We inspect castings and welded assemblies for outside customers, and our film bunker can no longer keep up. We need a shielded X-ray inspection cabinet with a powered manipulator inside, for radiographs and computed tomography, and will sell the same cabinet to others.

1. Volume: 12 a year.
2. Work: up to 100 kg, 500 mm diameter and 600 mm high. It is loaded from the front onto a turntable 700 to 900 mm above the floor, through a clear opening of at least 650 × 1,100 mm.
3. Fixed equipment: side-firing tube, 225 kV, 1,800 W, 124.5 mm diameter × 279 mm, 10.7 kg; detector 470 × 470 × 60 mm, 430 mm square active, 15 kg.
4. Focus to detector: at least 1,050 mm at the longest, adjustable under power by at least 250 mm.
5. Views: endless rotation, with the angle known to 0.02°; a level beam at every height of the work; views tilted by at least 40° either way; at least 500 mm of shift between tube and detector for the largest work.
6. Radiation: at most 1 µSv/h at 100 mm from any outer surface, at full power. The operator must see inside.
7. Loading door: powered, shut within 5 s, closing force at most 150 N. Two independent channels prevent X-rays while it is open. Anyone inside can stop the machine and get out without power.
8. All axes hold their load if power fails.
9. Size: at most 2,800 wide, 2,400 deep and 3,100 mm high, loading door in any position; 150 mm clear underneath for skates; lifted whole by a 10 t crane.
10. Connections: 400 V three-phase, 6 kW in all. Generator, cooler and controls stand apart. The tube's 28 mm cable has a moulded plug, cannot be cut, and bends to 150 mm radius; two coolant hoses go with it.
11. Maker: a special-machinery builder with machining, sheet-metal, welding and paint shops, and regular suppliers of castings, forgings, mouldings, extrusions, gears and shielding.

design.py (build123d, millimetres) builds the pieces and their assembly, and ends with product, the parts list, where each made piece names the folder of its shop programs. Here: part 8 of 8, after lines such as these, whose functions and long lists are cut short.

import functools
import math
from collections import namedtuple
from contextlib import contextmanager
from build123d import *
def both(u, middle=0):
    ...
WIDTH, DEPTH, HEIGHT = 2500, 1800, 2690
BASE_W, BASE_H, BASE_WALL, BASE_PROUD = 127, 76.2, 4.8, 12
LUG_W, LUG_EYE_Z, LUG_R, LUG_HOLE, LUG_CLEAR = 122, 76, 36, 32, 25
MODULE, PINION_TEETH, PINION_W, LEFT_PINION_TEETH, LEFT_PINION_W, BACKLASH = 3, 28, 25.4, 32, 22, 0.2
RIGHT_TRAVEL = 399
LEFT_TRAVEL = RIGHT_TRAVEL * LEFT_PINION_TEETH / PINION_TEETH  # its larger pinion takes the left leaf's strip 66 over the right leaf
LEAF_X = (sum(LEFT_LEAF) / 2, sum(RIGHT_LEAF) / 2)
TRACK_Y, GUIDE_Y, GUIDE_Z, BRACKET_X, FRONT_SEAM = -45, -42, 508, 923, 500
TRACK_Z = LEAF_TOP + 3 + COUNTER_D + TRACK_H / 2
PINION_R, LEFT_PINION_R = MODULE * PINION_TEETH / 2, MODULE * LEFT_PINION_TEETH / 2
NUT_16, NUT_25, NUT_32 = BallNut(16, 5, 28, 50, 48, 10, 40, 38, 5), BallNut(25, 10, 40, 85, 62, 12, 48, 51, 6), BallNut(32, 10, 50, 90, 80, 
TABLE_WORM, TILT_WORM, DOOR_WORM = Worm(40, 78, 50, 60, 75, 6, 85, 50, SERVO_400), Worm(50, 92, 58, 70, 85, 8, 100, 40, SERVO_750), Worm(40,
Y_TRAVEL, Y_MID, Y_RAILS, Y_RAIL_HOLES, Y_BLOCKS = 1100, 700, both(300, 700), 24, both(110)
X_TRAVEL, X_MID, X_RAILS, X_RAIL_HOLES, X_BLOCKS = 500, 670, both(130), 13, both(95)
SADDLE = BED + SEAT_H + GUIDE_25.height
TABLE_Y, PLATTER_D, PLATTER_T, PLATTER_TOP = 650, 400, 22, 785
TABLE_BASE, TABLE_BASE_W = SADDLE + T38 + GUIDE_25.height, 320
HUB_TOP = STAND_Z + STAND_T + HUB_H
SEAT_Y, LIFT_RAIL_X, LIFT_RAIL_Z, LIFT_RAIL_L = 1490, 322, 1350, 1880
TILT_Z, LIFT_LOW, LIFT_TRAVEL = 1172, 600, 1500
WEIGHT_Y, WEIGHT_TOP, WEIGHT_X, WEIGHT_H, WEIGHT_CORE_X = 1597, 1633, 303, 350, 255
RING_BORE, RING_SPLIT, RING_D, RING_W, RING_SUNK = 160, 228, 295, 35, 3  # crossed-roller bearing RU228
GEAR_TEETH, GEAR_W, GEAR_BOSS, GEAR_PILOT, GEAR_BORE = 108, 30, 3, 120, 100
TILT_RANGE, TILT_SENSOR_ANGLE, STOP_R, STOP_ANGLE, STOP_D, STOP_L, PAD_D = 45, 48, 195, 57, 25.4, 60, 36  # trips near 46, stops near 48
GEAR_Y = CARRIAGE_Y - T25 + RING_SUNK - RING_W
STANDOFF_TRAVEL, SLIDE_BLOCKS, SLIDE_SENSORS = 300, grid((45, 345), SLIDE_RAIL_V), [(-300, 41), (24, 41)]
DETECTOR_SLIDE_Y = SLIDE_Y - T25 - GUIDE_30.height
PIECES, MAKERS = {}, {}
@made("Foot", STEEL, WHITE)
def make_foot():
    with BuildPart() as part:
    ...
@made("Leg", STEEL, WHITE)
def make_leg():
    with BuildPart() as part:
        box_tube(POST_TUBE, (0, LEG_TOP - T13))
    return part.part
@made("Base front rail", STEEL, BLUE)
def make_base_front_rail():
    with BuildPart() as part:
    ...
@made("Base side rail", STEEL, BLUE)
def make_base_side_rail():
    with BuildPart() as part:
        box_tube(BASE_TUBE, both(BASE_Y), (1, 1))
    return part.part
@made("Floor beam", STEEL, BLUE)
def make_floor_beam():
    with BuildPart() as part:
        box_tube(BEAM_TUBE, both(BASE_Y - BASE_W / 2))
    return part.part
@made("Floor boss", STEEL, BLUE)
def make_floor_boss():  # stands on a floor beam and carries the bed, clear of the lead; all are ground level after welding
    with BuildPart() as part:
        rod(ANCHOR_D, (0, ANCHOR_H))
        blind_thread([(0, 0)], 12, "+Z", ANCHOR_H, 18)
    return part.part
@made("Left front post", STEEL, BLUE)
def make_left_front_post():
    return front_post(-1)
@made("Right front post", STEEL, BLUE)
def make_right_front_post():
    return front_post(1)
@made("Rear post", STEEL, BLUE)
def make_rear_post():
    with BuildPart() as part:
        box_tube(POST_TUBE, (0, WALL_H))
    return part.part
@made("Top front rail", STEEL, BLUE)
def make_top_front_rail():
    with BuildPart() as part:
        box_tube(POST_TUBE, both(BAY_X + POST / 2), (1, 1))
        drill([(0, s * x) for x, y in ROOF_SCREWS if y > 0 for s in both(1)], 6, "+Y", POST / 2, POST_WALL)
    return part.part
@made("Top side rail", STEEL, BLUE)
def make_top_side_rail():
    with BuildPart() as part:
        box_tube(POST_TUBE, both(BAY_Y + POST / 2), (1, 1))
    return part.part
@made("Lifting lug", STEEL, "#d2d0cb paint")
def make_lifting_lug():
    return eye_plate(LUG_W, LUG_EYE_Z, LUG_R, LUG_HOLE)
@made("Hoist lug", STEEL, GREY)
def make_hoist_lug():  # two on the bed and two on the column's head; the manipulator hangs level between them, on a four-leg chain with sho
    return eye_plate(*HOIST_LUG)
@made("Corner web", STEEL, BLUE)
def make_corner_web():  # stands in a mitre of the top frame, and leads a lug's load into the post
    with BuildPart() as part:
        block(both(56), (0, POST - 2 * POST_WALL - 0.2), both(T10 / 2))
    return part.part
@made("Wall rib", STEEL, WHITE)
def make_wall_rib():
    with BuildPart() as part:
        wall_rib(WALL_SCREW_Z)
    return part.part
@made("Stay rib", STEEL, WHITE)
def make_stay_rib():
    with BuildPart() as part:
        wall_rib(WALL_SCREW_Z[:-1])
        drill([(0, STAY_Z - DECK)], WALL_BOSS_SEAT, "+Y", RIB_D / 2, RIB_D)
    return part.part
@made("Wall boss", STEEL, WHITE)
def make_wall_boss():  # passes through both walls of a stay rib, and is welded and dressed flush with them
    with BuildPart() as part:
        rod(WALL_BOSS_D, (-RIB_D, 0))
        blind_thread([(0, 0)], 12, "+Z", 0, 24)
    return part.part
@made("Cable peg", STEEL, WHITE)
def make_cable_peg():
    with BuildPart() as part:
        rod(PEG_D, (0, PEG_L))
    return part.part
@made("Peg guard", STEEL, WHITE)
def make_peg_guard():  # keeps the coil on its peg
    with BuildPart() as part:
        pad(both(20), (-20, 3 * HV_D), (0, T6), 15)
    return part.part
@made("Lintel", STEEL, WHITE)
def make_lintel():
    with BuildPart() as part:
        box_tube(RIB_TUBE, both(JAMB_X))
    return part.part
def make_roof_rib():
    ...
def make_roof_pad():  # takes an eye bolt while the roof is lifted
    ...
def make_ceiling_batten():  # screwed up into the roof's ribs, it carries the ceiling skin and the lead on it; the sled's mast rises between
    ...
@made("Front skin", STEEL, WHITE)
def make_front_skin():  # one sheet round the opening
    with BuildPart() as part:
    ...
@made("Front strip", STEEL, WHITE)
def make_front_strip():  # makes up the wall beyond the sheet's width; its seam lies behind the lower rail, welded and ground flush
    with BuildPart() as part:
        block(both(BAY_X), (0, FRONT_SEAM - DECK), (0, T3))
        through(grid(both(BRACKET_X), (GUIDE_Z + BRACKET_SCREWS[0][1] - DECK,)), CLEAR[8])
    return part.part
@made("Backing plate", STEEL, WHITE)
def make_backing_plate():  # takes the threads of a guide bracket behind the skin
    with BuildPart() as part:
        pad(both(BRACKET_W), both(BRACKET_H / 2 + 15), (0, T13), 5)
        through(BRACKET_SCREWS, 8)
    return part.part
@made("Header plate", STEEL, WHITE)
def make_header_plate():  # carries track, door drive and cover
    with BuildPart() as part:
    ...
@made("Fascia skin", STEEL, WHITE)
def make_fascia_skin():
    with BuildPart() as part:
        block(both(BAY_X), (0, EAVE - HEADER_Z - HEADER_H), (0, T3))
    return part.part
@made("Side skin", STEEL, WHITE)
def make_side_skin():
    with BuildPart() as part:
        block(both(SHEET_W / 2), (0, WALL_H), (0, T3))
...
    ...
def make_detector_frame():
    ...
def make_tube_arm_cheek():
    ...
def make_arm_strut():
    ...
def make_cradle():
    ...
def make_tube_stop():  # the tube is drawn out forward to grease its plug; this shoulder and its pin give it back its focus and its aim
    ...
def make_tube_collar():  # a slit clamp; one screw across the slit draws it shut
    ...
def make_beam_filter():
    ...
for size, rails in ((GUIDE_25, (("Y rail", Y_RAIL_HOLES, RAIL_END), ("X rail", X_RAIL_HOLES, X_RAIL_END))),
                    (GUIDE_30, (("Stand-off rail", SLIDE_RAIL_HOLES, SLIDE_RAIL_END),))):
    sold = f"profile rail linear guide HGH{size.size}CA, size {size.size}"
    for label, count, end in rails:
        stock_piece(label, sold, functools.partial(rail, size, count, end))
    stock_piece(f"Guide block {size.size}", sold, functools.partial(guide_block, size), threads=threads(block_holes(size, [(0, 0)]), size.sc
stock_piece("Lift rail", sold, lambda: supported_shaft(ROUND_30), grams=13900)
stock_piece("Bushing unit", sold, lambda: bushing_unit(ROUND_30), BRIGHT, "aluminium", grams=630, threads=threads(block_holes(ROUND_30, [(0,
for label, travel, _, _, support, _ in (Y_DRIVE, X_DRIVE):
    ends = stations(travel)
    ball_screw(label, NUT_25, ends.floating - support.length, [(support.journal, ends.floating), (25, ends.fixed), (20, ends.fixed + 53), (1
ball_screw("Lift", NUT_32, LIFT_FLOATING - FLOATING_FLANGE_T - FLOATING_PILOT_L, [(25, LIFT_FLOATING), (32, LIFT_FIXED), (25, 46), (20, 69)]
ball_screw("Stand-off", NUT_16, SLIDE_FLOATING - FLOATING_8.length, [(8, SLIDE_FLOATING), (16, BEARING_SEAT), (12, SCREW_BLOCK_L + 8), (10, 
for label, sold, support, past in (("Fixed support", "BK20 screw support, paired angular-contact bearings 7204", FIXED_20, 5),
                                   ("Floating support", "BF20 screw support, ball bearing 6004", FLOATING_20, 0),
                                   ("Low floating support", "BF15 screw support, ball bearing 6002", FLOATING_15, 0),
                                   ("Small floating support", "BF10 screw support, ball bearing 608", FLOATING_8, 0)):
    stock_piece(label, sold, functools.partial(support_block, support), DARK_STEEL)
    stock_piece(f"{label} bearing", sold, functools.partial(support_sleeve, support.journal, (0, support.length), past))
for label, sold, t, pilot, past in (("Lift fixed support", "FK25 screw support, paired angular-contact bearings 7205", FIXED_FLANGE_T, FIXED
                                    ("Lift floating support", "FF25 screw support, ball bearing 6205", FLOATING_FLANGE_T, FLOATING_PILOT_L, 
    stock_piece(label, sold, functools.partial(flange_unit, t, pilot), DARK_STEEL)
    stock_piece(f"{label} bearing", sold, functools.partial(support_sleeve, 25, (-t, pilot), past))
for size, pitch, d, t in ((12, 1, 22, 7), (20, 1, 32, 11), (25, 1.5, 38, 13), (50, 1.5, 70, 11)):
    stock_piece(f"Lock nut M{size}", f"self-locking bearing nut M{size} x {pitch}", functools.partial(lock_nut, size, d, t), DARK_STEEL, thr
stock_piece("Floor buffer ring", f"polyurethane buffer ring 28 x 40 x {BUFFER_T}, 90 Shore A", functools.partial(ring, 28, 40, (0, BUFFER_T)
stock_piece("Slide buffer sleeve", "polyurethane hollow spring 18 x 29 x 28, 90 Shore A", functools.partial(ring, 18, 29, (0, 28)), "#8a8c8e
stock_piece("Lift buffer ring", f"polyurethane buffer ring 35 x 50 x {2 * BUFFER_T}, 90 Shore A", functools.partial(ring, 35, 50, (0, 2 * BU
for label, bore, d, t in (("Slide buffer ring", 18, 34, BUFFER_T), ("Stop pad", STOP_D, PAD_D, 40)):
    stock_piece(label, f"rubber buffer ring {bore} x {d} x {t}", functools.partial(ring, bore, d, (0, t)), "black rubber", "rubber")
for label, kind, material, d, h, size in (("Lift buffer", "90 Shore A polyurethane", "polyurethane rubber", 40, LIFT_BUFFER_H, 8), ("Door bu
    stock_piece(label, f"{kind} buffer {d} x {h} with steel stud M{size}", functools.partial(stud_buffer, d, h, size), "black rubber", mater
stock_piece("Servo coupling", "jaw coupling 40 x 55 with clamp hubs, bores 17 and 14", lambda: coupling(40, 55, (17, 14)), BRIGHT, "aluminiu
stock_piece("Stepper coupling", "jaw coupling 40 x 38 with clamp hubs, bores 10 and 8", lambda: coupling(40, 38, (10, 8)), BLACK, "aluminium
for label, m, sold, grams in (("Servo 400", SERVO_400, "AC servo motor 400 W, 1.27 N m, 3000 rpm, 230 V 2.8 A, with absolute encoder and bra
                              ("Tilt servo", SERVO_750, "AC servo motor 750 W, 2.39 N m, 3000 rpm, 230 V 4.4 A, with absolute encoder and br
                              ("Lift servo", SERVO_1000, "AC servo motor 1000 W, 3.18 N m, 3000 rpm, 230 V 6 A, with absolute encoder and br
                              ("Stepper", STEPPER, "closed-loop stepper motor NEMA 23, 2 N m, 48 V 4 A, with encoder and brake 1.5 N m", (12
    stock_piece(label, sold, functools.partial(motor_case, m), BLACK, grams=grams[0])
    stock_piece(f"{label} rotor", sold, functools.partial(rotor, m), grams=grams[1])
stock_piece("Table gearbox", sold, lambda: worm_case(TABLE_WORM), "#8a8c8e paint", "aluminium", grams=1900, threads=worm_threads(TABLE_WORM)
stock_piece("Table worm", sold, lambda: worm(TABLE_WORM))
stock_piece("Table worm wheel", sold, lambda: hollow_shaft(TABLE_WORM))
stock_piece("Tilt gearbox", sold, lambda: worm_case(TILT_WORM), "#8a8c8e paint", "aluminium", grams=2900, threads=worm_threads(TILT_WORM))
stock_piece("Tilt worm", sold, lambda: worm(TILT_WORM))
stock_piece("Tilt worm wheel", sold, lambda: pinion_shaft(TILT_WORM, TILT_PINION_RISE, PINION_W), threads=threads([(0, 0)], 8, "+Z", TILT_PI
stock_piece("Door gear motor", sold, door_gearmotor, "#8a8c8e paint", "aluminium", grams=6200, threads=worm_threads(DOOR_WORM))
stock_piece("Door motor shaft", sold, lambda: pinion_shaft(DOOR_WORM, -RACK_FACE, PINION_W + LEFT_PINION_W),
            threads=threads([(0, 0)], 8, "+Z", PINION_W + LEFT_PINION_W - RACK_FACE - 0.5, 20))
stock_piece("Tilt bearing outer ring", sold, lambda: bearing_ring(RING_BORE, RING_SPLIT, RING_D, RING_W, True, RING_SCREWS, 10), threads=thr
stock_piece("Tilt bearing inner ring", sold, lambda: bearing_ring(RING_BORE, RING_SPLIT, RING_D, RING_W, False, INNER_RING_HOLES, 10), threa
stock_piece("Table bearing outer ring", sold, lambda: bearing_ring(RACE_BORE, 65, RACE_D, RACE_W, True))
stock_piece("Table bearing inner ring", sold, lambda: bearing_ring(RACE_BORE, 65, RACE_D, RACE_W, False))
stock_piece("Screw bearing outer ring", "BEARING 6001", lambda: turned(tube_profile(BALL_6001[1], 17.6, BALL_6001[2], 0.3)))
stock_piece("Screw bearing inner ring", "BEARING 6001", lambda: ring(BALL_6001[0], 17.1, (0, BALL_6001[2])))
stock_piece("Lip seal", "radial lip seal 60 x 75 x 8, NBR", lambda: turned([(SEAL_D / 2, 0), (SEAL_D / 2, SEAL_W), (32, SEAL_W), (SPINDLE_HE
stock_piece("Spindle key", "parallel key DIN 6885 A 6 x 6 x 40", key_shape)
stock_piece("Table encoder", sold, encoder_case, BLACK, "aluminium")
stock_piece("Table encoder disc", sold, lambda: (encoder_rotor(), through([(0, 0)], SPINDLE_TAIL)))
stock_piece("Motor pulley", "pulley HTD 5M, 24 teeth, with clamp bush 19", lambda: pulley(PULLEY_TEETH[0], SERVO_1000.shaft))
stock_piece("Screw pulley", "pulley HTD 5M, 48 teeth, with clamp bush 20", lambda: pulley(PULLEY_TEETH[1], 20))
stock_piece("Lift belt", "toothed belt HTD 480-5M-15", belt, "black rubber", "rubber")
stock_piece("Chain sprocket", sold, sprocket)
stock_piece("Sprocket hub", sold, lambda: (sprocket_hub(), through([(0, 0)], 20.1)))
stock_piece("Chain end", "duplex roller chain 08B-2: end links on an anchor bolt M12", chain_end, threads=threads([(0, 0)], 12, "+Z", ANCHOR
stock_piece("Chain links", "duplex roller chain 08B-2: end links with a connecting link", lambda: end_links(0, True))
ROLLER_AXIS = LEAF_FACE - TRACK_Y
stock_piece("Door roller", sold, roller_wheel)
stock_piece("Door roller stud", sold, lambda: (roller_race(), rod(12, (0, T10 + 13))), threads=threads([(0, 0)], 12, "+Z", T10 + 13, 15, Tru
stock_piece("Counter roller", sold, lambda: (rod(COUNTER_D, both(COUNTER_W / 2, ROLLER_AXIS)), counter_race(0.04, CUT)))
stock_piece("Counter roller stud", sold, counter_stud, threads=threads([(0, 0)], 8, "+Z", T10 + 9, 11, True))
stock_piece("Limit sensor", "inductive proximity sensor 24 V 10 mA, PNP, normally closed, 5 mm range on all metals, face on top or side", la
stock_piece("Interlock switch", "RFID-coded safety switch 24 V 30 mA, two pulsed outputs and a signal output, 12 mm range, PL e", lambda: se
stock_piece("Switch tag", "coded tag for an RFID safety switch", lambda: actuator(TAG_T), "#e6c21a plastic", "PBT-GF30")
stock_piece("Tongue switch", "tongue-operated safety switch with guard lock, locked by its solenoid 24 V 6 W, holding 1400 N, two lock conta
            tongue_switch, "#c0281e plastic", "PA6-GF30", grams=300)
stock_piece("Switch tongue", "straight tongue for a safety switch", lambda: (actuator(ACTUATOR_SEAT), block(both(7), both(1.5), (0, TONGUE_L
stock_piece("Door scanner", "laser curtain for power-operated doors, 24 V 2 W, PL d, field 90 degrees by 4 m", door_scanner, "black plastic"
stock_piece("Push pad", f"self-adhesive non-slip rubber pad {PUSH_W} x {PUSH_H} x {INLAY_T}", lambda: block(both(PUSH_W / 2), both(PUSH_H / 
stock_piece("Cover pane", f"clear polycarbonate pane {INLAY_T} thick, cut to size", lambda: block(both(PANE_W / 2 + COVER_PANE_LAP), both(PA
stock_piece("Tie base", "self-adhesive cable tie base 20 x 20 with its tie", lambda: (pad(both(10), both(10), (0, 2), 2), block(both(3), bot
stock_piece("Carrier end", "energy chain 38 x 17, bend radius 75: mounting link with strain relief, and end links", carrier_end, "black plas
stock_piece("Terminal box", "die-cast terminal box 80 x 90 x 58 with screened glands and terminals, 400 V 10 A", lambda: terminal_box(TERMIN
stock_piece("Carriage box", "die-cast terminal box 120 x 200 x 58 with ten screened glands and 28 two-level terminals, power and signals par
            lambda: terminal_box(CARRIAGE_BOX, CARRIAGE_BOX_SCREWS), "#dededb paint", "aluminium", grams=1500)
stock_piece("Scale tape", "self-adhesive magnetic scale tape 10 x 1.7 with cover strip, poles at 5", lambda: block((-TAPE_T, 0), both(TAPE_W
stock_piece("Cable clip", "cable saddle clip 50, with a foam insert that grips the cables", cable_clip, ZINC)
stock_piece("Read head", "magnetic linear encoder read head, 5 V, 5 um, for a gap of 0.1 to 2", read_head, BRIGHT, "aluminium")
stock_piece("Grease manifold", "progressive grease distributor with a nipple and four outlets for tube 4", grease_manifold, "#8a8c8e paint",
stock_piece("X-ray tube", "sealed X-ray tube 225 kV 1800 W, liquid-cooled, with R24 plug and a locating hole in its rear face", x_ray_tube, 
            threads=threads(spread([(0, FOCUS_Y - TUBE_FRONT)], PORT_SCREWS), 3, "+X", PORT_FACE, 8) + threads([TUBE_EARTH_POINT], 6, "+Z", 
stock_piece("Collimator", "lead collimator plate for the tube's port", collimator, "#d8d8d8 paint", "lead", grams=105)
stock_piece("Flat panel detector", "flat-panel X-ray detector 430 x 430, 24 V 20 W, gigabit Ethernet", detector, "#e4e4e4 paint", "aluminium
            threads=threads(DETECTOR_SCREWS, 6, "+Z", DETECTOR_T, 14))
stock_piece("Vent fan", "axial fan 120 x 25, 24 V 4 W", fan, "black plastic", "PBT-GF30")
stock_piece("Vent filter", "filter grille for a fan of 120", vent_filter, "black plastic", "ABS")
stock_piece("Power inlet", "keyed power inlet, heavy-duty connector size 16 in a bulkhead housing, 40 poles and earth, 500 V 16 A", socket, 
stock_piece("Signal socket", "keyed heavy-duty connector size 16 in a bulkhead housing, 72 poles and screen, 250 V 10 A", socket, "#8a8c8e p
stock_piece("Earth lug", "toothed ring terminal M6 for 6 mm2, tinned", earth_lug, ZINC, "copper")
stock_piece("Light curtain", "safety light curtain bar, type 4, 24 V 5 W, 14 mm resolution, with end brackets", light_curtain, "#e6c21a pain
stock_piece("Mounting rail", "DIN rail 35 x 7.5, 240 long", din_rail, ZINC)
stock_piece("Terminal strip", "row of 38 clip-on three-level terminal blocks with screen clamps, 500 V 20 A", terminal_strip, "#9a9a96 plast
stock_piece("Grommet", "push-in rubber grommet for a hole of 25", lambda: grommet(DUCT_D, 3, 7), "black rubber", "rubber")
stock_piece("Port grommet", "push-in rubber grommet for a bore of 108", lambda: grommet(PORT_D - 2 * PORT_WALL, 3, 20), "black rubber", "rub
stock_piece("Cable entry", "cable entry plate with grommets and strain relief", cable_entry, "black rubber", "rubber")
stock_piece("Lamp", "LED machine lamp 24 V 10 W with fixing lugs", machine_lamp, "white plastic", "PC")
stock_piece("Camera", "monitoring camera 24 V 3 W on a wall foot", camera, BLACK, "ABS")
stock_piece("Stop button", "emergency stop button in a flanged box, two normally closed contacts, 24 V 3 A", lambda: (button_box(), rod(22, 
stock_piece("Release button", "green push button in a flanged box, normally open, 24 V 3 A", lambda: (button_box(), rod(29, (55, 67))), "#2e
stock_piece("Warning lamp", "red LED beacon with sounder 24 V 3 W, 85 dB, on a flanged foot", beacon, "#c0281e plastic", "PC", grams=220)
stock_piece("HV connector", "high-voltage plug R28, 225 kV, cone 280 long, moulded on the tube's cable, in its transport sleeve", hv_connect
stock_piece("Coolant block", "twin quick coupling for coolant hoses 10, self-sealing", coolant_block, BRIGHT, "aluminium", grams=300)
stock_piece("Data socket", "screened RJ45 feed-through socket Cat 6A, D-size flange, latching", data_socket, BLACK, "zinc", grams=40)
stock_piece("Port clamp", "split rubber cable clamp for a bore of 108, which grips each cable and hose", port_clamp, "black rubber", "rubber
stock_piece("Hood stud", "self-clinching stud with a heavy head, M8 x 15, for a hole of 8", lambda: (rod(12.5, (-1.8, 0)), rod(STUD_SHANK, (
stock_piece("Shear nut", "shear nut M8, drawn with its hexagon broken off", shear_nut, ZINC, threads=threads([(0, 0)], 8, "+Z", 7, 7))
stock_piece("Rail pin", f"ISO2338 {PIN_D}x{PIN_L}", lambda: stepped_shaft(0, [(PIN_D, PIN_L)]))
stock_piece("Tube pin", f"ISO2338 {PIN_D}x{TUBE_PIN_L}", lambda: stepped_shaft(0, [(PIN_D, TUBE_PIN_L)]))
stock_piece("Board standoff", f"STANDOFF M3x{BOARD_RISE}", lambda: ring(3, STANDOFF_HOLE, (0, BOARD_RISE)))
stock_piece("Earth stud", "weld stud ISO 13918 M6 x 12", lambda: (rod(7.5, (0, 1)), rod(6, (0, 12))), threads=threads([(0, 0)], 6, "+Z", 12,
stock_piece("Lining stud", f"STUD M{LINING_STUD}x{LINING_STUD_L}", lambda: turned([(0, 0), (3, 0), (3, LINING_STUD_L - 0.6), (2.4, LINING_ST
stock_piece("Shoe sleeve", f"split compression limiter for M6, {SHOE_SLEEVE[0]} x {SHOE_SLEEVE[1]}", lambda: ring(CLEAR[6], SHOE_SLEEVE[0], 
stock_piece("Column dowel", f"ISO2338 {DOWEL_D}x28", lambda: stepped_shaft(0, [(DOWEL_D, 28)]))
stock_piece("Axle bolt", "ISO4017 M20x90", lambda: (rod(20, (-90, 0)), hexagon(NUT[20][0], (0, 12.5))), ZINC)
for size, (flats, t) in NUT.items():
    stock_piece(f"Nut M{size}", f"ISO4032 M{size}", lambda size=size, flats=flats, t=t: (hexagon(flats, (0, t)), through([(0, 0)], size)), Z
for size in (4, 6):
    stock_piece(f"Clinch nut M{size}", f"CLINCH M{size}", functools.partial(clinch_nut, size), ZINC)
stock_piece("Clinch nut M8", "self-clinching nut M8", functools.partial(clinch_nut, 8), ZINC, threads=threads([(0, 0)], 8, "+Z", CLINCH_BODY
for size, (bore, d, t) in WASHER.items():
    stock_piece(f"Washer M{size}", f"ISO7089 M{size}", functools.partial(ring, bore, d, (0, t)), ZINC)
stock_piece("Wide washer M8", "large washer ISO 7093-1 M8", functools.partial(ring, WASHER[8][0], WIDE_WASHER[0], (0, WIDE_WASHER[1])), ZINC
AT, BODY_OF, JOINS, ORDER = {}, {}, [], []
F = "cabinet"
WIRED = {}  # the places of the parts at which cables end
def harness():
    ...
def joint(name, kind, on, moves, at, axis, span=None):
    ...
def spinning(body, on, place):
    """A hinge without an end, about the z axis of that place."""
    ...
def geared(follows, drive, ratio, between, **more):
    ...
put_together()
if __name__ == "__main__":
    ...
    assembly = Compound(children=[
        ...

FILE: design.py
        *[place * MAKERS["Lock nut M25"]() for place in AT["Lock nut M25"]],  # Lock nut M25
        *[place * MAKERS["Screw pulley"]() for place in AT["Screw pulley"]],  # Screw pulley
        *[place * make_motor_packer() for place in AT["Motor packer"]],  # Motor packer
        *[place * make_lift_motor_plate() for place in AT["Lift motor plate"]],  # Lift motor plate
        *[place * MAKERS["Lift servo"]() for place in AT["Lift servo"]],  # Lift servo
        *[place * MAKERS["Lift servo rotor"]() for place in AT["Lift servo rotor"]],  # Lift servo rotor
        *[place * MAKERS["Motor pulley"]() for place in AT["Motor pulley"]],  # Motor pulley
        *[place * MAKERS["Cap screw M8x35, thread lock"]() for place in AT["Cap screw M8x35, thread lock"]],  # Cap screw M8x35, thread lock
        *[place * MAKERS["Lift belt"]() for place in AT["Lift belt"]],  # Lift belt
        *[place * make_lift_carriage() for place in AT["Lift carriage"]],  # Lift carriage
        *[place * MAKERS["Tilt bearing outer ring"]() for place in AT["Tilt bearing outer ring"]],  # Tilt bearing outer ring
        *[place * MAKERS["Tilt bearing inner ring"]() for place in AT["Tilt bearing inner ring"]],  # Tilt bearing inner ring
        *[place * MAKERS["Tilt gearbox"]() for place in AT["Tilt gearbox"]],  # Tilt gearbox
        *[place * MAKERS["Tilt worm"]() for place in AT["Tilt worm"]],  # Tilt worm
        *[place * MAKERS["Tilt worm wheel"]() for place in AT["Tilt worm wheel"]],  # Tilt worm wheel
        *[place * MAKERS["Tilt servo"]() for place in AT["Tilt servo"]],  # Tilt servo
        *[place * MAKERS["Tilt servo rotor"]() for place in AT["Tilt servo rotor"]],  # Tilt servo rotor
        *[place * make_pinion() for place in AT["Pinion"]],  # Pinion
        *[place * make_end_washer() for place in AT["End washer"]],  # End washer
        *[place * MAKERS["Countersunk screw M8x20, thread lock"]() for place in AT["Countersunk screw M8x20, thread lock"]],  # Countersunk screw M8x20, thread lock
        *[place * make_chain_block() for place in AT["Chain block"]],  # Chain block
        *[place * MAKERS["Nut M12"]() for place in AT["Nut M12"]],  # Nut M12
        *[place * MAKERS["Chain end"]() for place in AT["Chain end"]],  # Chain end
        *[place * make_stop_post() for place in AT["Stop post"]],  # Stop post
        *[place * MAKERS["Cap screw M10x35, thread lock"]() for place in AT["Cap screw M10x35, thread lock"]],  # Cap screw M10x35, thread lock
        *[place * MAKERS["Stop pad"]() for place in AT["Stop pad"]],  # Stop pad
        *[place * make_carrier_arm() for place in AT["Carrier arm"]],  # Carrier arm
        *[place * MAKERS["Read head"]() for place in AT["Read head"]],  # Read head
        *[place * MAKERS["Cap screw M4x20, thread lock"]() for place in AT["Cap screw M4x20, thread lock"]],  # Cap screw M4x20, thread lock
        *[place * make_ledge_strip() for place in AT["Ledge strip"]],  # Ledge strip
        *[place * MAKERS["Countersunk screw M5x16, thread lock"]() for place in AT["Countersunk screw M5x16, thread lock"]],  # Countersunk screw M5x16, thread lock
        *[place * MAKERS["Grease manifold"]() for place in AT["Grease manifold"]],  # Grease manifold
        *[place * MAKERS["Tie base"]() for place in AT["Tie base"]],  # Tie base
        *[place * make_cable_cleat() for place in AT["Cable cleat"]],  # Cable cleat
        *[place * MAKERS["Button screw M4x16, thread lock"]() for place in AT["Button screw M4x16, thread lock"]],  # Button screw M4x16, thread lock
        *[place * MAKERS["Carriage box"]() for place in AT["Carriage box"]],  # Carriage box
        *[place * make_tilt_gear() for place in AT["Tilt gear"]],  # Tilt gear
        *[place * make_cross_beam() for place in AT["Cross beam"]],  # Cross beam
        *[place * MAKERS["Cap screw M10x80, thread lock"]() for place in AT["Cap screw M10x80, thread lock"]],  # Cap screw M10x80, thread lock
        *[place * make_bias_weight() for place in AT["Bias weight"]],  # Bias weight
        *[place * MAKERS["Cap screw M10x70, thread lock"]() for place in AT["Cap screw M10x70, thread lock"]],  # Cap screw M10x70, thread lock
        *[place * make_slide_plate() for place in AT["Slide plate"]],  # Slide plate
        *[place * MAKERS["Stand-off rail"]() for place in AT["Stand-off rail"]],  # Stand-off rail
        *[place * MAKERS["Guide block 30"]() for place in AT["Guide block 30"]],  # Guide block 30
        *[place * MAKERS["Stand-off ball screw"]() for place in AT["Stand-off ball screw"]],  # Stand-off ball screw
        *[place * MAKERS["Stand-off ball nut"]() for place in AT["Stand-off ball nut"]],  # Stand-off ball nut
        *[place * make_slide_nut_housing() for place in AT["Slide nut housing"]],  # Slide nut housing
        *[place * MAKERS["Slide buffer ring"]() for place in AT["Slide buffer ring"]],  # Slide buffer ring
        *[place * MAKERS["Small floating support"]() for place in AT["Small floating support"]],  # Small floating support
        *[place * MAKERS["Small floating support bearing"]() for place in AT["Small floating support bearing"]],  # Small floating support bearing
        *[place * make_screw_block() for place in AT["Screw block"]],  # Screw block
        *[place * MAKERS["Screw bearing outer ring"]() for place in AT["Screw bearing outer ring"]],  # Screw bearing outer ring
        *[place * MAKERS["Screw bearing inner ring"]() for place in AT["Screw bearing inner ring"]],  # Screw bearing inner ring
        *[place * make_bearing_cap() for place in AT["Bearing cap"]],  # Bearing cap
        *[place * MAKERS["Button screw M4x12, thread lock"]() for place in AT["Button screw M4x12, thread lock"]],  # Button screw M4x12, thread lock
        *[place * MAKERS["Slide buffer sleeve"]() for place in AT["Slide buffer sleeve"]],  # Slide buffer sleeve
        *[place * MAKERS["Lock nut M12"]() for place in AT["Lock nut M12"]],  # Lock nut M12
        *[place * MAKERS["Stepper coupling"]() for place in AT["Stepper coupling"]],  # Stepper coupling
        *[place * MAKERS["Button screw M8x35, thread lock"]() for place in AT["Button screw M8x35, thread lock"]],  # Button screw M8x35, thread lock
        *[place * MAKERS["Cap screw M6x45, thread lock"]() for place in AT["Cap screw M6x45, thread lock"]],  # Cap screw M6x45, thread lock
        *[place * make_stepper_bracket() for place in AT["Stepper bracket"]],  # Stepper bracket
        *[place * MAKERS["Stepper"]() for place in AT["Stepper"]],  # Stepper
        *[place * MAKERS["Stepper rotor"]() for place in AT["Stepper rotor"]],  # Stepper rotor
        *[place * MAKERS["Cap screw M4x16, thread lock"]() for place in AT["Cap screw M4x16, thread lock"]],  # Cap screw M4x16, thread lock
        *[place * make_detector_sled() for place in AT["Detector sled"]],  # Detector sled
        *[place * make_limit_flag() for place in AT["Limit flag"]],  # Limit flag
        *[place * make_mast_cleat() for place in AT["Mast cleat"]],  # Mast cleat
        *[place * make_arm_foot() for place in AT["Arm foot"]],  # Arm foot
        *[place * make_arm_tube() for place in AT["Arm tube"]],  # Arm tube
        *[place * make_arm_elbow_tube() for place in AT["Arm elbow tube"]],  # Arm elbow tube
        *[place * make_detector_frame() for place in AT["Detector frame"]],  # Detector frame
        *[place * MAKERS["Cap screw M12x20, thread lock"]() for place in AT["Cap screw M12x20, thread lock"]],  # Cap screw M12x20, thread lock
        *[place * MAKERS["Cap screw M10x20, thread lock"]() for place in AT["Cap screw M10x20, thread lock"]],  # Cap screw M10x20, thread lock
        *[place * MAKERS["Flat panel detector"]() for place in AT["Flat panel detector"]],  # Flat panel detector
        *[place * make_cradle() for place in AT["Cradle"]],  # Cradle
        *[place * make_tube_collar() for place in AT["Tube collar"]],  # Tube collar
        *[place * make_tube_stop() for place in AT["Tube stop"]],  # Tube stop
        *[place * MAKERS["Tube pin"]() for place in AT["Tube pin"]],  # Tube pin
        *[place * make_tube_arm_cheek() for place in AT["Tube arm cheek"]],  # Tube arm cheek
        *[place * make_arm_strut() for place in AT["Arm strut"]],  # Arm strut
        *[place * MAKERS["Button screw M8x25, thread lock"]() for place in AT["Button screw M8x25, thread lock"]],  # Button screw M8x25, thread lock
        *[place * MAKERS["X-ray tube"]() for place in AT["X-ray tube"]],  # X-ray tube
        *[place * MAKERS["Cap screw M6x40, thread lock"]() for place in AT["Cap screw M6x40, thread lock"]],  # Cap screw M6x40, thread lock
        *[place * make_beam_filter() for place in AT["Beam filter"]],  # Beam filter
        *[place * MAKERS["Collimator"]() for place in AT["Collimator"]],  # Collimator
        *[place * MAKERS["Button screw M3x12, thread lock"]() for place in AT["Button screw M3x12, thread lock"]],  # Button screw M3x12, thread lock
        *[place * MAKERS["Cap screw M12x30, thread lock"]() for place in AT["Cap screw M12x30, thread lock"]],  # Cap screw M12x30, thread lock
        *[place * make_anchor_cap() for place in AT["Anchor cap"]],  # Anchor cap
        *[place * make_carrier_shelf() for place in AT["Carrier shelf"]],  # Carrier shelf
        *[place * make_stay_sleeve() for place in AT["Stay sleeve"]],  # Stay sleeve
        *[place * make_head_stay() for place in AT["Head stay"]],  # Head stay
        *[place * MAKERS["Cap screw M12x55, thread lock"]() for place in AT["Cap screw M12x55, thread lock"]],  # Cap screw M12x55, thread lock
        *[place * MAKERS["Cap screw M10x25, thread lock"]() for place in AT["Cap screw M10x25, thread lock"]],  # Cap screw M10x25, thread lock
        *[place * MAKERS["Camera"]() for place in AT["Camera"]],  # Camera
        *[place * MAKERS["Washer M6"]() for place in AT["Washer M6"]],  # Washer M6
        *[place * MAKERS["Nut M6"]() for place in AT["Nut M6"]],  # Nut M6
        *[place * MAKERS["Lamp"]() for place in AT["Lamp"]],  # Lamp
        *[place * MAKERS["Light curtain"]() for place in AT["Light curtain"]],  # Light curtain
        *[place * MAKERS["Stop button"]() for place in AT["Stop button"]],  # Stop button
        *[place * MAKERS["Release button"]() for place in AT["Release button"]],  # Release button
        *[place * MAKERS["Warning lamp"]() for place in AT["Warning lamp"]],  # Warning lamp
        *[place * make_port_sleeve() for place in AT["Port sleeve"]],  # Port sleeve
        *[place * make_port_flange() for place in AT["Port flange"]],  # Port flange
        *[place * MAKERS["Vent filter"]() for place in AT["Vent filter"]],  # Vent filter
        *[place * MAKERS["Cap screw M4x16"]() for place in AT["Cap screw M4x16"]],  # Cap screw M4x16
        *[place * MAKERS["Port clamp"]() for place in AT["Port clamp"]],  # Port clamp
        *[place * MAKERS["Port grommet"]() for place in AT["Port grommet"]],  # Port grommet
        *[place * MAKERS["Vent fan"]() for place in AT["Vent fan"]],  # Vent fan
        *[place * MAKERS["Cap screw M4x30"]() for place in AT["Cap screw M4x30"]],  # Cap screw M4x30
        *[place * make_short_cornice_lead() for place in AT["Short cornice lead"]],  # Short cornice lead
        *[place * make_long_cornice_lead() for place in AT["Long cornice lead"]],  # Long cornice lead
        *[place * make_roof_rib() for place in AT["Roof rib"]],  # Roof rib
        *[place * make_roof_skin() for place in AT["Roof skin"]],  # Roof skin
        *[place * make_roof_pad() for place in AT["Roof pad"]],  # Roof pad
        *[place * make_roof_lead() for place in AT["Roof lead"]],  # Roof lead
        *[place * make_ceiling_skin() for place in AT["Ceiling skin"]],  # Ceiling skin
        *[place * make_ceiling_batten() for place in AT["Ceiling batten"]],  # Ceiling batten
        *[place * MAKERS["Countersunk screw M6x25, thread lock"]() for place in AT["Countersunk screw M6x25, thread lock"]],  # Countersunk screw M6x25, thread lock
        *[place * make_batten_cap() for place in AT["Batten cap"]],  # Batten cap
        *[place * MAKERS["Flange screw M6x10"]() for place in AT["Flange screw M6x10"]],  # Flange screw M6x10
        *[place * make_hood() for place in AT["Hood"]],  # Hood
        *[place * make_hood_cap() for place in AT["Hood cap"]],  # Hood cap
        *[place * make_hood_lip() for place in AT["Hood lip"]],  # Hood lip
        *[place * make_hood_lead() for place in AT["Hood lead"]],  # Hood lead
        *[place * MAKERS["Shear nut"]() for place in AT["Shear nut"]],  # Shear nut
        *[place * make_connector_plate() for place in AT["Connector plate"]],  # Connector plate
        *[place * MAKERS["Button screw M6x16"]() for place in AT["Button screw M6x16"]],  # Button screw M6x16
        *[place * MAKERS["Coolant block"]() for place in AT["Coolant block"]],  # Coolant block
        *[place * MAKERS["Cap screw M5x12"]() for place in AT["Cap screw M5x12"]],  # Cap screw M5x12
        *[place * MAKERS["Button screw M6x8, thread lock"]() for place in AT["Button screw M6x8, thread lock"]],  # Button screw M6x8, thread lock
        *[place * MAKERS["HV connector"]() for place in AT["HV connector"]],  # HV connector
        *[place * make_junction_box() for place in AT["Junction box"]],  # Junction box
        *[place * MAKERS["Board standoff"]() for place in AT["Board standoff"]],  # Board standoff
        *[place * MAKERS["Clinch nut M4"]() for place in AT["Clinch nut M4"]],  # Clinch nut M4
        *[place * MAKERS["Power inlet"]() for place in AT["Power inlet"]],  # Power inlet
        *[place * MAKERS["Button screw M4x10"]() for place in AT["Button screw M4x10"]],  # Button screw M4x10
        *[place * MAKERS["Signal socket"]() for place in AT["Signal socket"]],  # Signal socket
        *[place * MAKERS["Data socket"]() for place in AT["Data socket"]],  # Data socket
        *[place * MAKERS["Button screw M3x8"]() for place in AT["Button screw M3x8"]],  # Button screw M3x8
        *[place * MAKERS["Cable entry"]() for place in AT["Cable entry"]],  # Cable entry
        *[place * make_interlock_board() for place in AT["Interlock board"]],  # Interlock board
        *[place * MAKERS["Cap screw M3x8"]() for place in AT["Cap screw M3x8"]],  # Cap screw M3x8
        *[place * MAKERS["Mounting rail"]() for place in AT["Mounting rail"]],  # Mounting rail
        *[place * MAKERS["Terminal strip"]() for place in AT["Terminal strip"]],  # Terminal strip
        *[place * make_junction_lid() for place in AT["Junction lid"]],  # Junction lid
        *[place * MAKERS["Earth stud"]() for place in AT["Earth stud"]],  # Earth stud
        *[place * MAKERS["Button screw M4x8"]() for place in AT["Button screw M4x8"]],  # Button screw M4x8
        *[place * make_door_drive_plate() for place in AT["Door drive plate"]],  # Door drive plate
        *[place * MAKERS["Door gear motor"]() for place in AT["Door gear motor"]],  # Door gear motor
        *[place * MAKERS["Door motor shaft"]() for place in AT["Door motor shaft"]],  # Door motor shaft
        *[place * make_left_pinion() for place in AT["Left pinion"]],  # Left pinion
        *[place * make_track_spacer() for place in AT["Track spacer"]],  # Track spacer
        *[place * make_door_track() for place in AT["Door track"]],  # Door track
        *[place * MAKERS["Door buffer"]() for place in AT["Door buffer"]],  # Door buffer
        *[place * MAKERS["Interlock switch"]() for place in AT["Interlock switch"]],  # Interlock switch
        *[place * MAKERS["Cap screw M3x12, thread lock"]() for place in AT["Cap screw M3x12, thread lock"]],  # Cap screw M3x12, thread lock
        *[place * MAKERS["Tongue switch"]() for place in AT["Tongue switch"]],  # Tongue switch
        *[place * MAKERS["Cap screw M4x30, thread lock"]() for place in AT["Cap screw M4x30, thread lock"]],  # Cap screw M4x30, thread lock
        *[place * make_left_leaf_tray() for place in AT["Left leaf tray"]],  # Left leaf tray
        *[place * make_leaf_rib() for place in AT["Leaf rib"]],  # Leaf rib
        *[place * make_hanger_pad() for place in AT["Hanger pad"]],  # Hanger pad
        *[place * make_head_rib() for place in AT["Head rib"]],  # Head rib
        *[place * make_edge_strip() for place in AT["Edge strip"]],  # Edge strip
        *[place * make_shoe_pad() for place in AT["Shoe pad"]],  # Shoe pad
        *[place * make_overlap_packer() for place in AT["Overlap packer"]],  # Overlap packer
        *[place * make_window_pad() for place in AT["Window pad"]],  # Window pad
        *[place * make_overlap_back() for place in AT["Overlap back"]],  # Overlap back
        *[place * make_cap_post() for place in AT["Cap post"]],  # Cap post
        *[place * make_overlap_lead() for place in AT["Overlap lead"]],  # Overlap lead
        *[place * make_overlap_strip() for place in AT["Overlap strip"]],  # Overlap strip
        *[place * make_foot_lead() for place in AT["Foot lead"]],  # Foot lead
        *[place * make_cap_strap() for place in AT["Cap strap"]],  # Cap strap
        *[place * make_window_lead() for place in AT["Window lead"]],  # Window lead
        *[place * make_edge_lead() for place in AT["Edge lead"]],  # Edge lead
        *[place * make_left_leaf_lead() for place in AT["Left leaf lead"]],  # Left leaf lead
        *[place * make_left_leaf_back() for place in AT["Left leaf back"]],  # Left leaf back
        *[place * make_left_return_lead() for place in AT["Left return lead"]],  # Left return lead
        *[place * MAKERS["Countersunk screw M4x20, thread lock"]() for place in AT["Countersunk screw M4x20, thread lock"]],  # Countersunk screw M4x20, thread lock
        *[place * make_head_lead() for place in AT["Head lead"]],  # Head lead
        *[place * MAKERS["Cover pane"]() for place in AT["Cover pane"]],  # Cover pane
        *[place * make_window_glass() for place in AT["Window glass"]],  # Window glass
        *[place * make_window_gasket() for place in AT["Window gasket"]],  # Window gasket
        *[place * make_window_frame() for place in AT["Window frame"]],  # Window frame
        *[place * make_guide_shoe() for place in AT["Guide shoe"]],  # Guide shoe
        *[place * MAKERS["Shoe sleeve"]() for place in AT["Shoe sleeve"]],  # Shoe sleeve
        *[place * MAKERS["Flange screw M6x20, thread lock"]() for place in AT["Flange screw M6x20, thread lock"]],  # Flange screw M6x20, thread lock
        *[place * make_left_hanger() for place in AT["Left hanger"]],  # Left hanger
        *[place * MAKERS["Door roller stud"]() for place in AT["Door roller stud"]],  # Door roller stud
        *[place * MAKERS["Door roller"]() for place in AT["Door roller"]],  # Door roller
        *[place * MAKERS["Counter roller stud"]() for place in AT["Counter roller stud"]],  # Counter roller stud
        *[place * MAKERS["Counter roller"]() for place in AT["Counter roller"]],  # Counter roller
        *[place * make_switch_striker() for place in AT["Switch striker"]],  # Switch striker
        *[place * MAKERS["Switch tongue"]() for place in AT["Switch tongue"]],  # Switch tongue
        *[place * MAKERS["Button screw M4x10, thread lock"]() for place in AT["Button screw M4x10, thread lock"]],  # Button screw M4x10, thread lock
        *[place * MAKERS["Switch tag"]() for place in AT["Switch tag"]],  # Switch tag
        *[place * MAKERS["Cap screw M4x10, thread lock"]() for place in AT["Cap screw M4x10, thread lock"]],  # Cap screw M4x10, thread lock
        *[place * make_rack_block() for place in AT["Rack block"]],  # Rack block
        *[place * make_left_rack() for place in AT["Left rack"]],  # Left rack
        *[place * make_right_leaf_tray() for place in AT["Right leaf tray"]],  # Right leaf tray
        *[place * make_right_leaf_lead() for place in AT["Right leaf lead"]],  # Right leaf lead
        *[place * make_right_leaf_back() for place in AT["Right leaf back"]],  # Right leaf back
        *[place * make_right_return_lead() for place in AT["Right return lead"]],  # Right return lead
        *[place * MAKERS["Push pad"]() for place in AT["Push pad"]],  # Push pad
        *[place * make_right_hanger() for place in AT["Right hanger"]],  # Right hanger
        *[place * make_rack_packer() for place in AT["Rack packer"]],  # Rack packer
        *[place * make_right_rack() for place in AT["Right rack"]],  # Right rack
        *[place * make_guide_bar() for place in AT["Guide bar"]],  # Guide bar
        *[place * make_guide_bracket_plate() for place in AT["Guide bracket plate"]],  # Guide bracket plate
        *[place * make_guide_bracket_boss() for place in AT["Guide bracket boss"]],  # Guide bracket boss
        *[place * MAKERS["Button screw M6x20, thread lock"]() for place in AT["Button screw M6x20, thread lock"]],  # Button screw M6x20, thread lock

        *[place * make_drive_cover() for place in AT["Drive cover"]],  # Drive cover
        *[place * make_cover_roof() for place in AT["Cover roof"]],  # Cover roof
        *[place * make_cover_end() for place in AT["Cover end"]],  # Cover end

        *[place * MAKERS["Door scanner"]() for place in AT["Door scanner"]],  # Door scanner
    ])
    rollers = [f"{side} leaf roller {k}" for side in ("left", "right") for k in (1, 2)]
    counter_rollers = [body.replace("roller", "counter roller") for body in rollers]
    screw_axes = (("Y", "Y", F, NUT_25), ("X", "X", "saddle", NUT_25), ("Lift", "lift", F, NUT_32), ("Stand-off", "stand-off", "arm", NUT_16))
    product = {
        "name": "Shielded X-ray inspection cabinet with C-arm manipulator and turntable",
        "yearly": 12,
        "pieces": {name: PIECES[name] for name in AT},
        "bodies": {body: [name for name in BODY_OF if BODY_OF[name] == body] for body in dict.fromkeys(BODY_OF.values())},
        "joins": JOINS,
        # Each range is the axis's own. The controller keeps the tilt axis within this envelope, which leaves 20 of room at any stand-off:
        #     Tilt, degrees                      -45   -30   -15     0    15    30    45
        #     Highest, under the roof           1980  1975  2010  2080  2080  1995  1875
        #     Lowest, wherever the table is     1515  1395  1235  1040  1105  1275  1410
        #     Lowest, with the table out of it  1090   965   810   625   665   825   955
        # Between the two lowest, its collision model decides from the table's place and the work's size. Above and below them the lift only jogs, level, for service
        "joints": [
            joint("lift", "slide", F, "carriage", (0, SEAT_Y, TILT_Z), (0, 0, 1), (LIFT_LOW - TILT_Z, LIFT_LOW + LIFT_TRAVEL - TILT_Z)),
            joint("tilt", "hinge", "carriage", "arm", (0, GEAR_Y + RING_W / 2, TILT_Z), (0, -1, 0), both(TILT_RANGE)),
            joint("stand-off", "slide", "arm", "sled", (0, DETECTOR_SLIDE_Y, TILT_Z), (1, 0, 0), (-STANDOFF_TRAVEL, 0)),
            joint("Y", "slide", F, "saddle", (0, Y_MID, SADDLE), (1, 0, 0), both(Y_TRAVEL / 2)),
            joint("X", "slide", "saddle", "table", (0, TABLE_Y, TABLE_BASE), (0, 1, 0), both(X_TRAVEL / 2, X_MID - TABLE_Y)),
            joint("table", "hinge", "table", "platter", (0, TABLE_Y, HUB_TOP), (0, 0, 1)),
            joint("doors", "slide", F, "left leaf", (LEAF_X[0], TRACK_Y, TRACK_Z), (1, 0, 0), (0, LEFT_TRAVEL)),
            joint("right door", "slide", F, "right leaf", (LEAF_X[1], TRACK_Y, TRACK_Z), (-1, 0, 0), (0, RIGHT_TRAVEL)),
            joint("counterweight", "slide", F, "counterweight", (0, WEIGHT_Y, WEIGHT_TOP), (0, 0, -1), (LIFT_LOW - TILT_Z, LIFT_LOW + LIFT_TRAVEL - TILT_Z)),
            *[spinning(f"{name} screw", on, AT[f"{piece} ball screw"][0]) for piece, name, on, _ in screw_axes],
            spinning("lift rotor", F, WIRED["lift motor"]),
            spinning("tilt pinion", "carriage", AT["Tilt worm wheel"][0]),
            spinning("tilt rotor", "carriage", WIRED["tilt motor"]),
            spinning("table rotor", "table", WIRED["table motor"]),
            spinning("door pinion", F, WIRED["door motor"]),
            *[spinning(f"{side} sprocket", F, place) for side, place in zip(("left", "right"), AT["Chain sprocket"])],
            *[spinning(body, " ".join(body.split()[:2]), place * Pos(0, 0, ROLLER_AXIS)) for body, place in zip(rollers + counter_rollers, AT["Door roller"] + AT["Counter roller"])],
        ],
        "stops": [{"joint": "doors", "at": LEFT_TRAVEL, "between": ["Left hanger-1", "Door buffer-3"]}],
        "couples": [
            *[geared(f"{name} screw", name, way * 360 / nut.lead, [f"{piece} ball screw-1", f"{piece} ball nut-1"], unit=True)
              for (piece, name, _, nut), way in zip(screw_axes, (1, 1, -1, 1))],
            {"follows": "lift rotor", "drive": "lift screw", "between": ["Motor pulley-1", "Screw pulley-1"], "belt": "Lift belt-1"},
            {"follows": "counterweight", "drive": "lift", "ratio": 1, "cable": True},  # by two duplex roller chains
            geared("tilt pinion", "tilt", -GEAR_TEETH / PINION_TEETH, ["Pinion-1", "Tilt gear-1"]),
            geared("tilt rotor", "tilt pinion", TILT_WORM.ratio, ["Tilt worm-1", "Tilt worm wheel-1"], unit=True),
            geared("table rotor", "table", TABLE_WORM.ratio, ["Table worm-1", "Table worm wheel-1"], unit=True),
            geared("door pinion", "doors", math.degrees(1 / LEFT_PINION_R), ["Left pinion-1", "Left rack-1"]),
            geared("right door", "door pinion", math.radians(PINION_R), ["Right rack-1", "Pinion-2"]),
            *[{"follows": body, "drive": "doors" if k < 2 else "right door", "between": [f"Door roller-{k + 1}", "Door track-1"], "friction": True} for k, body in enumerate(rollers)],
        ],
        # Ratings at each joint: the motor's torque through its gearing, less the losses
        "drives": [
            {"joint": "lift", "by": ["Lift servo-1", "Lift servo rotor-1"], "rated": 3400, "peak": 8000, "speed": 250, "brake": True},
            {"joint": "tilt", "by": ["Tilt servo-1", "Tilt servo rotor-1"], "rated": 230, "peak": 450, "speed": 7, "brake": True},
            {"joint": "stand-off", "by": ["Stepper-1", "Stepper rotor-1"], "rated": 1300, "peak": 2000, "speed": 50, "brake": True},
            {"joint": "Y", "by": ["Servo 400-1", "Servo 400 rotor-1"], "rated": 700, "peak": 2100, "speed": 250, "brake": True},
            {"joint": "X", "by": ["Servo 400-2", "Servo 400 rotor-2"], "rated": 700, "peak": 2100, "speed": 250, "brake": True},
            {"joint": "table", "by": ["Servo 400-3", "Servo 400 rotor-3"], "rated": 38, "peak": 80, "speed": 48, "brake": True},
            {"joint": "doors", "by": ["Door gear motor-1", "Door motor shaft-1"], "rated": 104, "peak": 104, "speed": 150},  # the clutch slips at 104 N on the left leaf, or 119 on the right
        ],
        "tools": [{"on": "Platter-1", "at": [0, TABLE_Y, PLATTER_TOP], "payload_kg": 100}],
        "carries": [{"on": ["Platter-1"], "newtons": 981}],
        # Supply, breakers, drivers and both safety relays stand in the control cabinet, which is left out, as are generator and cooler.
        # Its two keyed plugs go to the sockets under the junction box, and its Cat 6A lead to the data socket.
        # Rails, each behind its own breaker:
        #     400 V 3~ 25 A (mains, 6 kW in all): generator, cooler and door inverter;  230 V 10 A from each phase: five servo drivers;
        #     48 V 6 A (power supply): stepper driver;  24 V 10 A (power supply): six brakes, door clutch and locks, detector, lamps, camera, fan, curtain and scanner;
        #     24 V 1 A (fused on the interlock board): limit sensors and door-state lamps;  225 kV 8 mA (generator): the tube.
        # Earth: the inlet's earth pole goes to the terminal strip, and from there to the lugs on box, lid and bed; each motor has its own earth core.
        #     Tube and arm have a lead of 6 mm2 to the lug on the connector plate, which also takes the generator's earth.
        # Safety: the stop relay takes the stop button and cuts everything: generator, all drivers, door inverter, door clutch and both locks, so that the doors run free.
        #     The door relay takes the four door switches and cuts the generator and the manipulator's drivers only; the doors keep their drive while they are open.
        #     Every axis of the manipulator has a spring-applied brake, which holds it whenever its driver is cut, as it is while the table is loaded.
        #     The generator is enabled only while both leaves are locked; the locks let go, and the doors may move, 1 s after its contactor has read back open.
        #     Both have force-guided contacts, pulse their two channels and read their contactors back. The beacon sounds for 20 s before the beam comes on.
        # Load                          Driver or input                              Cable
        # Lift servo, brake, encoder    servo driver 6 A, 18 A peak, brake output    hybrid 11, 4 x 1.5 mm2, through the top plate
        # Tilt servo, brake, encoder    servo driver 4.4 A, 13 A peak, brake output  hybrid 11 in the lift chain, then 9 from the carriage box
        # Y, X and table servos, brakes servo drivers 2.8 A, 8.5 A peak, brake outputs  hybrid 10, 4 x 1 mm2 and two pairs, through the bed's clip and the Y and X chains
        # Stepper, brake, encoder       closed-loop stepper driver 4 A, brake output multicore 12 in the lift chain, then 7 across the tilt
        # Read head, table encoder      second encoder inputs of their drivers       4 to the carriage box; 6 to the saddle box
        # Ten limit sensors             24 V inputs of their drivers                 4 each, to the nearest terminal box
        # Door motor, clutch, encoder   inverter 0.2 kW, 0.6 A; 24 V by the stop relay  hybrid 8, in the walls and under the floor; it stops when the clutch slips, and backs off 50
        # Door scanner                  safety input of the door inverter            5 to the door box; a hand in its field, 30 in front of the leaves, stops them either way
        # Light curtain                 the same input, for a hand from inside       6, then 5 over the opening
        # Two tongue switches, locks    door relay, channel A, and its delayed 24 V output; their second lock contacts open the coil of the generator's contactor; 5 each, then armoured 7
        # Two coded switches            door relay, channel B                        5 each to the door box, then armoured 7; signal contacts go to the interlock board
        # Stop button                   both channels of the stop relay              8
        # Release button, beacon        ends the scan, then "open"; 24 V output      6 and 5, looped on from the stop button
        # Detector                      gigabit Ethernet; 24 V output                Cat 6A 8, unbroken from the data socket; 5 from the carriage box
        # Lamp, camera, fan             24 V outputs                                 9 to the left box, then 5 each; 5 to the fan
        # X-ray tube                    generator, and cooler with flow switch       high-voltage cable 28, unbroken, with 10 m coiled at the rear beside its parked plug; two hoses 10
        "cables": harness(),
        "order": ORDER,
        "show": [
            {"move": {"X": 100, "lift": -60}, "seconds": 1},
            {"move": {"tilt": 25, "lift": 120, "table": 120}, "seconds": 1.5},
            {"move": {"tilt": -20, "Y": -120, "stand-off": -200, "table": 240}, "seconds": 1.5},
            {"move": {"tilt": 0, "lift": -60, "Y": 0, "stand-off": 0, "table": 360}, "seconds": 1.5},
            {"move": {"doors": LEFT_TRAVEL}, "seconds": 1.5},
        ],
        "spec": {"size": [WIDTH + 2 * BASE_PROUD, None, HEIGHT + LUG_EYE_Z + LUG_R], "grams": 7_700_000, "volts": 400, "watts": 6000},
    }
